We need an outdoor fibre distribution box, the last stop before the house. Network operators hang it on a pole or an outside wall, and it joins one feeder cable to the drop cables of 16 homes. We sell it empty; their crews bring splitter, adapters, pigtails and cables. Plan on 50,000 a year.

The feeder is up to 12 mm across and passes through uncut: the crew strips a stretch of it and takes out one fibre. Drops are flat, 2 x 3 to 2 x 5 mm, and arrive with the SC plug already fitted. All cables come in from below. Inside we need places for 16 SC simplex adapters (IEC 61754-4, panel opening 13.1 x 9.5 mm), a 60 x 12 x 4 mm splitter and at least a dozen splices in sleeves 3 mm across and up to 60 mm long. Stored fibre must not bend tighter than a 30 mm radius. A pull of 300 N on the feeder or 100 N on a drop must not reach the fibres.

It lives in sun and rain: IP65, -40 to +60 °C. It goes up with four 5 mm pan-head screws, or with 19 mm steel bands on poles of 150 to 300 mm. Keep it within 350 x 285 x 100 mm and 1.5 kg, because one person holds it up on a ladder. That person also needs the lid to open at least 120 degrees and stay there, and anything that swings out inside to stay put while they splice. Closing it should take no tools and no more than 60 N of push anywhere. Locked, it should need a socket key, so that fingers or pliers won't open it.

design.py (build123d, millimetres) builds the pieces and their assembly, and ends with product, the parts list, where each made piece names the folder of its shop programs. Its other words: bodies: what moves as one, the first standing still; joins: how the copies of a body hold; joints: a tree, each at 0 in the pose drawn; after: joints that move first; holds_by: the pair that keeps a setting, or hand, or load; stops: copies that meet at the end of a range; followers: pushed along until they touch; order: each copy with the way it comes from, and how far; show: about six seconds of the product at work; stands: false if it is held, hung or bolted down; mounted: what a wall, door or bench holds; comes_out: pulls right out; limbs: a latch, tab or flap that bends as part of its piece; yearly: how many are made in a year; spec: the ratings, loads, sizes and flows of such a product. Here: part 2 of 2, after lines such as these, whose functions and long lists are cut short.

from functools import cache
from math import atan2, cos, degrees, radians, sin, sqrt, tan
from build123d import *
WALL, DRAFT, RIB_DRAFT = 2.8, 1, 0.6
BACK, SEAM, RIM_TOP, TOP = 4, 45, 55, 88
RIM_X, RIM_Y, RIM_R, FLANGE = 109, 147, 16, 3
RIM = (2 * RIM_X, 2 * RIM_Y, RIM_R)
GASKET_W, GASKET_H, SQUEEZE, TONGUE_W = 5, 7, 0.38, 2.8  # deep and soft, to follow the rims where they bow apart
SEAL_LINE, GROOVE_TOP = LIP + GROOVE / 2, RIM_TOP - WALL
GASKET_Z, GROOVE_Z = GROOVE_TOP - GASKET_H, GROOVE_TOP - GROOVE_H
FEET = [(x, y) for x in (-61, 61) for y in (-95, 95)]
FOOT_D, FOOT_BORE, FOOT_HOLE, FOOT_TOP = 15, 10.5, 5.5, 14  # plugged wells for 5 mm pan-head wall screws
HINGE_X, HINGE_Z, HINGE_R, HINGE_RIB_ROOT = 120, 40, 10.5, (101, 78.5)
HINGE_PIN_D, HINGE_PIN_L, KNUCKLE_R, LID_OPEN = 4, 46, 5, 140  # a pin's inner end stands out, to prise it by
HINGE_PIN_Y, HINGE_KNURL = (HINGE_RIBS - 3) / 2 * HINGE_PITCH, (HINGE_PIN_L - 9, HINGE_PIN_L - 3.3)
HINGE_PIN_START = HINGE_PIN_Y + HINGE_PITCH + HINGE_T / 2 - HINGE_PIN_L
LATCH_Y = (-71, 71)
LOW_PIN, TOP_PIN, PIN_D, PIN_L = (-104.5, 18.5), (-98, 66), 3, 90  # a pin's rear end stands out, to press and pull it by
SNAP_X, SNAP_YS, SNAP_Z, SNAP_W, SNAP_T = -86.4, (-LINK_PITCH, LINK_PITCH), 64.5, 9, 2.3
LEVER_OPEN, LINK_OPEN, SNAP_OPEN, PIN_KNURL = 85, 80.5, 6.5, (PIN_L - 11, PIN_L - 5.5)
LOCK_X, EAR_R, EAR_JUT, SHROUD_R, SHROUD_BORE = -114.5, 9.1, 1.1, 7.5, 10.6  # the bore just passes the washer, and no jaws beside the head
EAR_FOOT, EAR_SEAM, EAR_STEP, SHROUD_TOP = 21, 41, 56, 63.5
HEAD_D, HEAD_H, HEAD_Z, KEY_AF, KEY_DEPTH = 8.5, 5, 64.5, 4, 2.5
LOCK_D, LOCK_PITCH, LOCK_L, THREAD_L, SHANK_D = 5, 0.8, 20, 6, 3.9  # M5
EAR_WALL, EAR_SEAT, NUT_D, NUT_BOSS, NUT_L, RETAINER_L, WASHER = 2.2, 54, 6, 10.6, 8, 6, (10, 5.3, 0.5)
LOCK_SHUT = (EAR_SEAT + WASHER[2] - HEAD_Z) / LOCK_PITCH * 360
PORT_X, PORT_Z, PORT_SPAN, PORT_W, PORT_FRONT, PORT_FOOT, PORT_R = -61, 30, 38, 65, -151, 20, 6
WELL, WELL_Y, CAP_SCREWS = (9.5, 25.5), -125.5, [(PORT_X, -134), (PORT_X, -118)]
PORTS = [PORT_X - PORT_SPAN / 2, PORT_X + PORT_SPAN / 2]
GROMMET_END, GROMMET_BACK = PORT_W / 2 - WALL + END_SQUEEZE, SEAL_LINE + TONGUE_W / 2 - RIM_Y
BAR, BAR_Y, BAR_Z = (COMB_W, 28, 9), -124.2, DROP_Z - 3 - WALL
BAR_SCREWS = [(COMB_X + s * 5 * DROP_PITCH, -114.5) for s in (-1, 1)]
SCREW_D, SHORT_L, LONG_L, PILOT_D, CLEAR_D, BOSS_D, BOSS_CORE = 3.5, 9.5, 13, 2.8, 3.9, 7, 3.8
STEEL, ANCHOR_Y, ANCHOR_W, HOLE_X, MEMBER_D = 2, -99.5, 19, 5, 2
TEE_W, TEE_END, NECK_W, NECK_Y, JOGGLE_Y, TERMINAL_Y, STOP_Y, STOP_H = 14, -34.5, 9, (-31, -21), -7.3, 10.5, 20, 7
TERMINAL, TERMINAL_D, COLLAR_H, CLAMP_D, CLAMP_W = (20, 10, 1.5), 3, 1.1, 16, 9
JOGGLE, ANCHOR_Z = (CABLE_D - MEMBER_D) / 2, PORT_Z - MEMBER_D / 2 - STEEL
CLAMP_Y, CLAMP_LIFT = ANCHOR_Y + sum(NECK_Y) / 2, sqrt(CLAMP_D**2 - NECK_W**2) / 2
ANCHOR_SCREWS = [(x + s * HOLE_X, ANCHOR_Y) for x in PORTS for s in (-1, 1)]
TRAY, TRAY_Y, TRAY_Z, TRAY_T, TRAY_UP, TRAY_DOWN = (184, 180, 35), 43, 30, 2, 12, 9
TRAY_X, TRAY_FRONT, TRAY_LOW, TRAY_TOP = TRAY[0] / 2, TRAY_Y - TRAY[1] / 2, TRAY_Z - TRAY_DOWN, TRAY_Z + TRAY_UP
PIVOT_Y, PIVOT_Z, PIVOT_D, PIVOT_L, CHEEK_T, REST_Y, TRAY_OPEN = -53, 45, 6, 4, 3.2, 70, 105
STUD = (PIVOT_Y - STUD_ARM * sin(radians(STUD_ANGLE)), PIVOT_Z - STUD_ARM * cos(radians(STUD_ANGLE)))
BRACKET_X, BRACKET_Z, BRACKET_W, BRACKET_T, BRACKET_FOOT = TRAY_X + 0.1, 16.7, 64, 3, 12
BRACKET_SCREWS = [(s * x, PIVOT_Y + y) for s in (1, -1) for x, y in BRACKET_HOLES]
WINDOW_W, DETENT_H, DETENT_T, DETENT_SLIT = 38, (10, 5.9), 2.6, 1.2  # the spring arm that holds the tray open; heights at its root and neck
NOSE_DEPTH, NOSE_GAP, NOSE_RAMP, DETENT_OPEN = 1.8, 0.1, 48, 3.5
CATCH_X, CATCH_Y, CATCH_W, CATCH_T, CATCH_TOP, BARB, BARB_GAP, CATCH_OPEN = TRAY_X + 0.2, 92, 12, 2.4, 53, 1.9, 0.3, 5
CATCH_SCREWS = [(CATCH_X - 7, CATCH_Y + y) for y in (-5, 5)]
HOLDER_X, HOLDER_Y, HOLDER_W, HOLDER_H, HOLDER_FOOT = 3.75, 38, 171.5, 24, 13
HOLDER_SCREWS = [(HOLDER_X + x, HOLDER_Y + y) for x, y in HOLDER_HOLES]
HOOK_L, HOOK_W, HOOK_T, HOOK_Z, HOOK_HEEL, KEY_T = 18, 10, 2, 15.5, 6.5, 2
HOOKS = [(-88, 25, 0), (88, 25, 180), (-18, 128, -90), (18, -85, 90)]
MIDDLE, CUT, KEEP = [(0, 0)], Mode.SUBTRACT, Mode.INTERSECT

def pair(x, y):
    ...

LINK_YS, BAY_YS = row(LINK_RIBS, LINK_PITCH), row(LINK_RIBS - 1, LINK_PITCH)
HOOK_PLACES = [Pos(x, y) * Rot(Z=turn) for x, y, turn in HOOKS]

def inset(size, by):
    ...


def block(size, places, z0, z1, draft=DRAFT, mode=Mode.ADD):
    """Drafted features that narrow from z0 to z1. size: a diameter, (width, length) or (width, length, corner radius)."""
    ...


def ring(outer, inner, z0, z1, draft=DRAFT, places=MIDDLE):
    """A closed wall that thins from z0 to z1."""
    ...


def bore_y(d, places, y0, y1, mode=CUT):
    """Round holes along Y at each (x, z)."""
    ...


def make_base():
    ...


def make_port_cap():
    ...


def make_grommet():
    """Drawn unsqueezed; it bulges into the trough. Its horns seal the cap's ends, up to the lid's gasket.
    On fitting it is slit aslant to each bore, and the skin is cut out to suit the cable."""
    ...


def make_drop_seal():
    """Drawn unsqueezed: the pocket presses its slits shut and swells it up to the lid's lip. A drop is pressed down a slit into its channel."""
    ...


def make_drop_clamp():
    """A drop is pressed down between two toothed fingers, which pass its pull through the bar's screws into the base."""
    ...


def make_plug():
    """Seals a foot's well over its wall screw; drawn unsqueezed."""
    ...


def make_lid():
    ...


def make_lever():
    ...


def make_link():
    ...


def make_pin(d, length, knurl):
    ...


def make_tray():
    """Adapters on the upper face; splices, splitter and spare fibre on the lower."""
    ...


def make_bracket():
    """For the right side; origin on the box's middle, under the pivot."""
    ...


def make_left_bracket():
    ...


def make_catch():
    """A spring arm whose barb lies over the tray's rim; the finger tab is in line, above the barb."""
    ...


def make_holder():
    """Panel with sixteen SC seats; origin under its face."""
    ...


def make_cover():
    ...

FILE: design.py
def make_hook():  # screwed on, as the sealed floor can have no window under a moulded hook
    with BuildPart() as hook:
        block((HOOK_L + HOOK_HEEL, HOOK_W, 3), [((HOOK_L - HOOK_HEEL) / 2, 0)], 0, HOOK_T)
        block((6.6, KEY_T + 0.1), [(-HOOK_HEEL, 0)], 0, HOOK_T, -DRAFT, CUT)
        block(CLEAR_D, MIDDLE, 0, HOOK_T, 0, CUT)
    return hook.part

def make_anchor():
    """A tee for the worm clamp, a joggle up to the cable's axis, tapped collars for the terminal, and a stop for the strength member."""
    mid, collars = STEEL / 2, pair(HOLE_X, TERMINAL_Y)
    with BuildPart() as anchor:
        with BuildSketch(Plane.YZ):
            with BuildLine():
                FilletPolyline((TEE_END, mid - JOGGLE), (JOGGLE_Y - JOGGLE, mid - JOGGLE), (JOGGLE_Y, mid), (STOP_Y, mid), (STOP_Y, STOP_H), radius=STEEL + mid)
            trace(line_width=STEEL)
        extrude(amount=ANCHOR_W / 2, both=True)
        block((ANCHOR_W, NECK_Y[1] - NECK_Y[0], 1), pair((NECK_W + ANCHOR_W) / 2, sum(NECK_Y) / 2), -JOGGLE, 0, 0, CUT)
        block((ANCHOR_W, CLAMP_W), pair((TEE_W + ANCHOR_W) / 2, TEE_END), -JOGGLE, 0, 0, CUT)
        block(TERMINAL_D + STEEL, collars, 0, -COLLAR_H, 0)
        block(TERMINAL_D, collars, STEEL, -COLLAR_H, 0, CUT)
        block(CLEAR_D, pair(HOLE_X, 0), 0, STEEL, 0, CUT)
    return anchor.part


def make_terminal():
    """Pinches the cable's strength member on the anchor, between two screws."""
    with BuildPart() as terminal:
        block(TERMINAL, MIDDLE, 0, STEEL, 0)
        block(TERMINAL_D + 0.5, pair(HOLE_X, 0), 0, STEEL, 0, CUT)
    return terminal.part


# ---------------------------------------------------------------- bought parts

def make_gasket():  # drawn unsqueezed
    return ring(inset(RIM, SEAL_LINE - GASKET_W / 2), inset(RIM, SEAL_LINE + GASKET_W / 2), GASKET_Z, GROOVE_TOP, 0)

def make_lock_screw():
    """Captive screw with a waisted shank; origin under its head."""
    with BuildPart() as screw:
        block(HEAD_D, MIDDLE, 0, HEAD_H, 0)
        with BuildSketch(Plane.XY.offset(HEAD_H)):
            RegularPolygon(KEY_AF / 2, 6, major_radius=False)
        extrude(amount=-KEY_DEPTH, mode=CUT)
        block(SHANK_D, MIDDLE, 0, -LOCK_L, 0)
        block(LOCK_D, MIDDLE, -LOCK_L, THREAD_L - LOCK_L, 0)
        chamfer(screw.edges().sort_by(Axis.Z)[0], 0.5)
    return screw.part


def make_pan_screw(d, length, head_d, head_h, point):
    with BuildPart() as screw:
        block(head_d, MIDDLE, 0, head_h, 0)
        fillet(screw.edges().sort_by(Axis.Z)[-1], head_h / 2)
        for recess in ((d, 0.9), (0.9, d)):
            block(recess, MIDDLE, head_h, head_h / 3, 0, CUT)
        block(d, MIDDLE, 0, point - length, 0)
        block(d, MIDDLE, point - length, -length, 26)
    return screw.part


def make_worm_clamp():
    """The housing lies beside the cable, with its screw's head up."""
    with BuildPart() as clamp:
        bore_y(CLAMP_D + 1.2, MIDDLE, -CLAMP_W / 2, CLAMP_W / 2, Mode.ADD)
        with Locations((CLAMP_D / 2 + 3, 0)):
            Box(6.5, CLAMP_W, 11)
            with Locations((0, 0, 7.5)):
                Cylinder(3.5, 4)
        bore_y(CLAMP_D, MIDDLE, -CLAMP_W, CLAMP_W)
    return clamp.part

if __name__ == "__main__":
    lever, link, hook, plug = make_lever(), make_link(), make_hook(), make_plug()
    anchor, terminal, worm_clamp = make_anchor(), make_terminal(), make_worm_clamp()
    latch_pin, hinge_pin = make_pin(PIN_D, PIN_L, PIN_KNURL), make_pin(HINGE_PIN_D, HINGE_PIN_L, HINGE_KNURL)
    short_screw, long_screw = (make_pan_screw(SCREW_D, length, 6.6, 2.9, 2.8) for length in (SHORT_L, LONG_L))
    terminal_screw = make_pan_screw(TERMINAL_D, 8, 5.6, 2.4, 0.4)
    long_seats = [(CAP_SCREWS, PORT_Z + WALL), (ANCHOR_SCREWS, ANCHOR_Z + STEEL), (BAR_SCREWS, BAR_Z + WALL)]
    short_seats = [(HOOKS + CATCH_SCREWS, HOOK_Z + HOOK_T), (BRACKET_SCREWS, BRACKET_Z + WALL), (HOLDER_SCREWS, TRAY_Z + 2 * TRAY_T)]
    assembly = Compound(children=[
        Location() * make_base(),  # Base-1
        Location() * make_lid(),  # Lid-1
        Location() * make_gasket(),  # Gasket-1
        *[Pos(HINGE_X, s * HINGE_PIN_START, HINGE_Z) * Rot(X=-90 * s) * hinge_pin for s in (-1, 1)],  # Hinge pin
        *[Pos(0, y) * lever for y in LATCH_Y],  # Latch lever
        *[Pos(0, y) * link for y in LATCH_Y],  # Latch link
        *[Pos(x, y + LINK_YS[0], z) * Rot(X=-90) * latch_pin for x, z in (LOW_PIN, TOP_PIN) for y in LATCH_Y],  # Latch pin
        Pos(LOCK_X, 0, HEAD_Z) * make_lock_screw(),  # Lock screw-1
        Pos(LOCK_X, 0, EAR_SEAT) * ring(*WASHER[:2], 0, WASHER[2], 0),  # Lock washer-1
        Pos(LOCK_X, 0, EAR_SEAT) * ring(NUT_D, LOCK_D, -RETAINER_L, 0, 0),  # Screw retainer-1
        Pos(LOCK_X, 0, EAR_SEAM) * ring(NUT_D, LOCK_D, -NUT_L, 0, 0),  # Lock nut-1
        Location() * make_port_cap(),  # Port cap-1
        Pos(PORT_X, GROMMET_BACK) * make_grommet(),  # Grommet-1
        Location() * make_drop_seal(),  # Drop seal-1
        Location() * make_drop_clamp(),  # Drop clamp-1
        *[Pos(x, y, FOOT_TOP) * plug for x, y in FEET],  # Well plug
        *[Pos(x, ANCHOR_Y, ANCHOR_Z) * anchor for x in PORTS],  # Anchor
        *[Pos(x, CLAMP_Y, ANCHOR_Z - JOGGLE + CLAMP_LIFT) * Rot(Z=turn) * worm_clamp for x, turn in zip(PORTS, (180, 0))],  # Worm clamp
        *[Pos(x, ANCHOR_Y + TERMINAL_Y, ANCHOR_Z + STEEL) * terminal for x in PORTS],  # Terminal plate
        *[Pos(x, y + TERMINAL_Y, ANCHOR_Z + 2 * STEEL) * terminal_screw for x, y in ANCHOR_SCREWS],  # Terminal screw
        *[Pos(Z=HOOK_Z) * place * hook for place in HOOK_PLACES],  # Slack hook
        Location() * make_tray(),  # Tray-1
        Pos(0, PIVOT_Y) * make_bracket(),  # Tray bracket-1
        Pos(0, PIVOT_Y) * make_left_bracket(),  # Left tray bracket-1
        Location() * make_catch(),  # Tray catch-1
        Pos(HOLDER_X, HOLDER_Y, TRAY_Z + TRAY_T) * make_holder(),  # Adapter holder-1
        Pos(0, TRAY_Y, TRAY_LOW) * make_cover(),  # Splice cover-1
        *[Pos(p[0], p[1], z) * long_screw for places, z in long_seats for p in places],  # Long screw
        *[Pos(p[0], p[1], z) * short_screw for places, z in short_seats for p in places],  # Screw
    ])


def copies(name, count):
    return [f"{name}-{i + 1}" for i in range(count)]


def put(*names, way=(0, 0, 1), travel=70):
    return {"put": list(names), "from": way, "travel": travel}


UP, DOWN, REAR, FRONT, RIGHT, LEFT = (0, 0, 1), (0, 0, -1), (0, 1, 0), (0, -1, 0), (1, 0, 0), (-1, 0, 0)
LONG_SCREWS, SCREWS, LATCHES = copies("Long screw", 8), copies("Screw", 12), list(enumerate(LATCH_Y, 1))
LEVERS_OPEN, LINKS_OPEN = {f"lever {n}": LEVER_OPEN for n in (1, 2)}, {f"link {n}": LINK_OPEN for n in (1, 2)}
SNAPS = {n: {f"snap {n}{k}": SNAP_OPEN for k in "ab"} for n in (1, 2)}
SNAPS_FREE, TRAY_FREE = SNAPS[1] | SNAPS[2], {"catch": CATCH_OPEN}
DETENT_X, DETENT_Y = BRACKET_X + DETENT_T / 2, 0.5 - WINDOW_W / 2
DETENTS = [("right detent", "Tray bracket-1", DETENT_X), ("left detent", "Left tray bracket-1", -DETENT_X)]
BLACK = {"material": "PC-ABS", "finish": "#2c2d31 plastic"}  # a UV-stabilised grade of it
STAINLESS = {"material": "stainless steel 304", "finish": "stainless steel"}
RUBBER = {"material": "rubber EPDM", "finish": "black rubber"}  # 50 Shore A

product = {
    "name": "Fibre distribution box, 16 drops",
    "yearly": 50000,
    "pieces": {
        "Base": {"folder": "base", **BLACK},
        "Lid": {"folder": "lid", **BLACK},
        "Latch lever": {"folder": "latch_lever", **BLACK},
        "Latch link": {"folder": "latch_link", **BLACK},
        "Port cap": {"folder": "port_cap", **BLACK},
        "Tray": {"folder": "tray", **BLACK},
        "Tray bracket": {"folder": "tray_bracket", **BLACK},
        "Left tray bracket": {"folder": "left_tray_bracket", **BLACK},
        "Tray catch": {"folder": "tray_catch", **BLACK},
        "Drop clamp": {"folder": "drop_clamp", **BLACK},
        "Adapter holder": {"folder": "adapter_holder", **BLACK},
        "Slack hook": {"folder": "slack_hook", **BLACK},
        "Splice cover": {"folder": "splice_cover", "material": "PC", "finish": "clear"},
        "Grommet": {"folder": "grommet", **RUBBER},
        "Drop seal": {"folder": "drop_seal", **RUBBER},
        "Well plug": {"folder": "well_plug", **RUBBER},
        "Anchor": {"folder": "anchor", **STAINLESS},
        "Terminal plate": {"folder": "terminal_plate", **STAINLESS},
        "Latch pin": {"folder": "latch_pin", **STAINLESS},
        "Hinge pin": {"folder": "hinge_pin", **STAINLESS},
        "Lock screw": {"bought": "captive socket head cap screw M5x20, 4 mm hexagon socket, thread 6 long, stainless", **STAINLESS, "grams": 4,
                       "threads": [{"male": True, "d": LOCK_D, "pitch": LOCK_PITCH, "from": [0, 0, THREAD_L - LOCK_L], "to": [0, 0, -LOCK_L]}]},
        "Gasket": {"bought": "soft closed-cell EPDM sponge cord 5 x 7, ASTM D1056 2A1, bonded loop", "material": "foam", "finish": "light grey foam", "grams": 8},
        "Worm clamp": {"bought": "worm-drive hose clamp 8-16 mm, band 9 mm, stainless", **STAINLESS, "grams": 8},
        "Lock washer": {"bought": "DIN137 M5", **STAINLESS},
        "Screw retainer": {"bought": "INSERT M5x6"},
        "Lock nut": {"bought": "INSERT M5x8"},
        "Terminal screw": {"bought": "ISO7045 M3x8", **STAINLESS},
        "Long screw": {"bought": "TAPPING 3.5x13", **STAINLESS},
        "Screw": {"bought": "TAPPING 3.5x9.5", **STAINLESS},
    },
    "bodies": {
        "base": ["Base-1"],
        "lid": ["Lid-1", "Gasket-1", "Screw retainer-1", "Lock washer-1"],  # the washer floats on the undone screw
        "lock screw": ["Lock screw-1"],
        "tray": ["Tray-1", "Adapter holder-1", "Splice cover-1", *SCREWS[10:]],
        **{f"link {n}": [f"Latch link-{n}", f"Latch pin-{n}", f"Latch pin-{n + 2}"] for n in (1, 2)},
        **{f"lever {n}": [f"Latch lever-{n}"] for n in (1, 2)},
    },
    "joins": [
        ["Lock nut-1", "Base-1", "press"], ["Screw retainer-1", "Lid-1", "press"],  # both are heat-set
        *[[name, "Base-1", "press"] for name in ("Drop seal-1", *copies("Hinge pin", 2), *copies("Well plug", 4))],
        ["Gasket-1", "Lid-1", "press"],
        *[[f"Latch pin-{n + k}", f"Latch link-{n}", "press"] for n in (1, 2) for k in (0, 2)],
        *[[f"Worm clamp-{n}", f"Anchor-{n}", "linked"] for n in (1, 2)],  # a ring on the neck; the base's wall and ribs bar its way off
        ["Splice cover-1", "Tray-1", "snap"],
    ],
    "joints": [
        {"name": "lid", "type": "hinge", "on": "base", "moves": "lid", "at": [HINGE_X, 0, HINGE_Z], "axis": REAR, "range": [0, LID_OPEN],
         "after": LEVERS_OPEN | LINKS_OPEN, "holds_by": "hand"},
        {"name": "lock", "type": "screw", "on": "lid", "moves": "lock screw", "at": [LOCK_X, 0, EAR_SEAT], "axis": UP, "pitch": LOCK_PITCH,
         "range": [LOCK_SHUT, 0], "comes_out": True},  # it slides 1 mm between the retainer's thread and the nut's
        *[{"name": f"link {n}", "type": "hinge", "on": "base", "moves": f"link {n}", "at": [LOW_PIN[0], y, LOW_PIN[1]], "axis": FRONT,
           "range": [0, LINK_OPEN], "after": {f"lever {n}": LEVER_OPEN}, "holds_by": "hand"} for n, y in LATCHES],
        *[{"name": f"lever {n}", "type": "hinge", "on": f"link {n}", "moves": f"lever {n}", "at": [TOP_PIN[0], y, TOP_PIN[1]], "axis": FRONT,
           "range": [0, LEVER_OPEN], "after": SNAPS[n], "holds_by": [f"Latch lever-{n}", "Lid-1"]} for n, y in LATCHES],
        {"name": "tray", "type": "hinge", "on": "base", "moves": "tray", "at": [0, PIVOT_Y, PIVOT_Z], "axis": RIGHT, "range": [0, TRAY_OPEN],
         "after": LEVERS_OPEN | LINKS_OPEN | {"lid": LID_OPEN} | TRAY_FREE, "holds_by": ["Tray-1", "Tray catch-1"]},
    ],
    "limbs": [
        {"name": "catch", "of": "Tray catch-1", "box": [[CATCH_X - 3, CATCH_Y - CATCH_W, HOOK_Z + HOOK_T + 0.5], [CATCH_X + 3, CATCH_Y + CATCH_W, CATCH_TOP + 1]],
         "at": [CATCH_X + CATCH_T / 2, CATCH_Y, HOOK_Z + HOOK_T + 0.5], "axis": REAR, "range": [0, CATCH_OPEN]},
        *[{"name": name, "of": f"Latch lever-{n}", "box": [[SNAP_X - 3, y - SNAP_W / 2 - 0.5, RIM_TOP], [SNAP_X + 3, y + SNAP_W / 2 + 0.5, TOP - 8.5]],
           "at": [SNAP_X - SNAP_T / 2, y, TOP - 8.5], "axis": REAR, "range": [0, SNAP_OPEN]} for n in (1, 2) for name, y in zip(SNAPS[n], SNAP_YS)],
        *[{"name": name, "of": copy, "box": [[x - 1.8, DETENT_Y, BRACKET_Z - 1], [x + 1.8, -DETENT_Y, STUD[1]]],
           "at": [x, PIVOT_Y + DETENT_Y, BRACKET_Z + DETENT_H[0] / 2], "axis": LEFT, "range": [0, DETENT_OPEN]} for name, copy, x in DETENTS],
    ],
    "followers": [{"joint": name, "between": [name, "Tray-1"], "toward": -1} for name, _, _ in DETENTS],
    "stops": [
        {"joint": "lock", "at": LOCK_SHUT, "between": ["Lock screw-1", "Lock washer-1"]},
        *[{"joint": "lid", "at": at, "between": ["Lid-1", "Base-1"]} for at in (0, LID_OPEN)],
        {"joint": "tray", "at": 0, "between": ["Tray-1", "Base-1"]},
        {"joint": "tray", "at": TRAY_OPEN, "between": ["Tray-1", "Tray bracket-1"]},
        *[{"joint": f"lever {n}", "at": 0, "between": [f"Latch lever-{n}", "Lid-1"]} for n in (1, 2)],
        *[{"joint": f"lever {n}", "at": LEVER_OPEN, "between": [f"Latch lever-{n}", f"Latch link-{n}"]} for n in (1, 2)],
        *[{"joint": f"link {n}", "at": LINK_OPEN, "between": [f"Latch link-{n}", "Base-1"]} for n in (1, 2)],
    ],
    "order": [
        {"put": ["Base-1"]},
        put("Lock nut-1", "Drop seal-1", "Grommet-1", *copies("Well plug", 4)),
        put("Port cap-1", "Drop clamp-1", "Tray catch-1", *copies("Slack hook", 4)),
        put(*SCREWS[:6]),
        {"group": "tray", "steps": [{"put": ["Tray-1"]}, put("Adapter holder-1"), put(*SCREWS[10:]), put("Splice cover-1", way=DOWN),
                                    put("Tray bracket-1", way=RIGHT), put("Left tray bracket-1", way=LEFT)]},
        put("@tray"),
        *[step for n in (1, 2) for step in (
            {"group": f"anchor {n}", "steps": [{"put": [f"Anchor-{n}"]}, {"put": [f"Worm clamp-{n}"], "path": [[0, 0, STEEL / 2 - CLAMP_LIFT], [0, -20, 0]]},
                                              put(f"Terminal plate-{n}"), put(f"Terminal screw-{2 * n - 1}", f"Terminal screw-{2 * n}")]},
            put(f"@anchor {n}"))],
        put(*LONG_SCREWS, *SCREWS[6:10]),
        {"group": "lid", "steps": [{"put": ["Lid-1"]}, put("Gasket-1", way=DOWN), put("Screw retainer-1"), put("Lock washer-1"), put("Lock screw-1")]},
        put("@lid"),
        put("Hinge pin-1", way=FRONT),
        put("Hinge pin-2", way=REAR),
        # Each latch is pinned to the base while open, and then shut
        *[step for n in (1, 2) for step in (
            {"group": f"latch {n}", "steps": [{"put": [f"Latch link-{n}"]}, put(f"Latch lever-{n}"), put(f"Latch pin-{n + 2}", way=REAR, travel=100)]},
            {"put": [f"@latch {n}"], "path": [[0, 0, 4], [-80, 0, 0]]},
            put(f"Latch pin-{n}", way=REAR, travel=2 * RIM_Y))],
    ],
    "show": [
        {"move": {"lock": LOCK_SHUT}, "seconds": 0.6},
        {"move": {"lock": 0}, "seconds": 0.6},
        {"move": SNAPS_FREE, "seconds": 0.1},
        {"move": LEVERS_OPEN, "seconds": 0.9},
        {"move": LINKS_OPEN | dict.fromkeys(SNAPS_FREE, 0), "seconds": 0.8},
        {"move": {"lid": LID_OPEN}, "seconds": 1.6},
        {"move": TRAY_FREE, "seconds": 0.3},
        {"move": {"tray": TRAY_OPEN}, "seconds": 1.4},
        {"move": dict.fromkeys(TRAY_FREE, 0), "seconds": 0.2},
    ],
    "stands": False,
    "mounted": ["Base-1"],
    "spec": {"size": [260, 310, 88], "grams": 1200, "ip": 65,
             "loads": [{"on": "Anchor-1", "newtons": 300, "way": FRONT}, {"on": "Drop clamp-1", "newtons": 100, "way": FRONT}]},
}
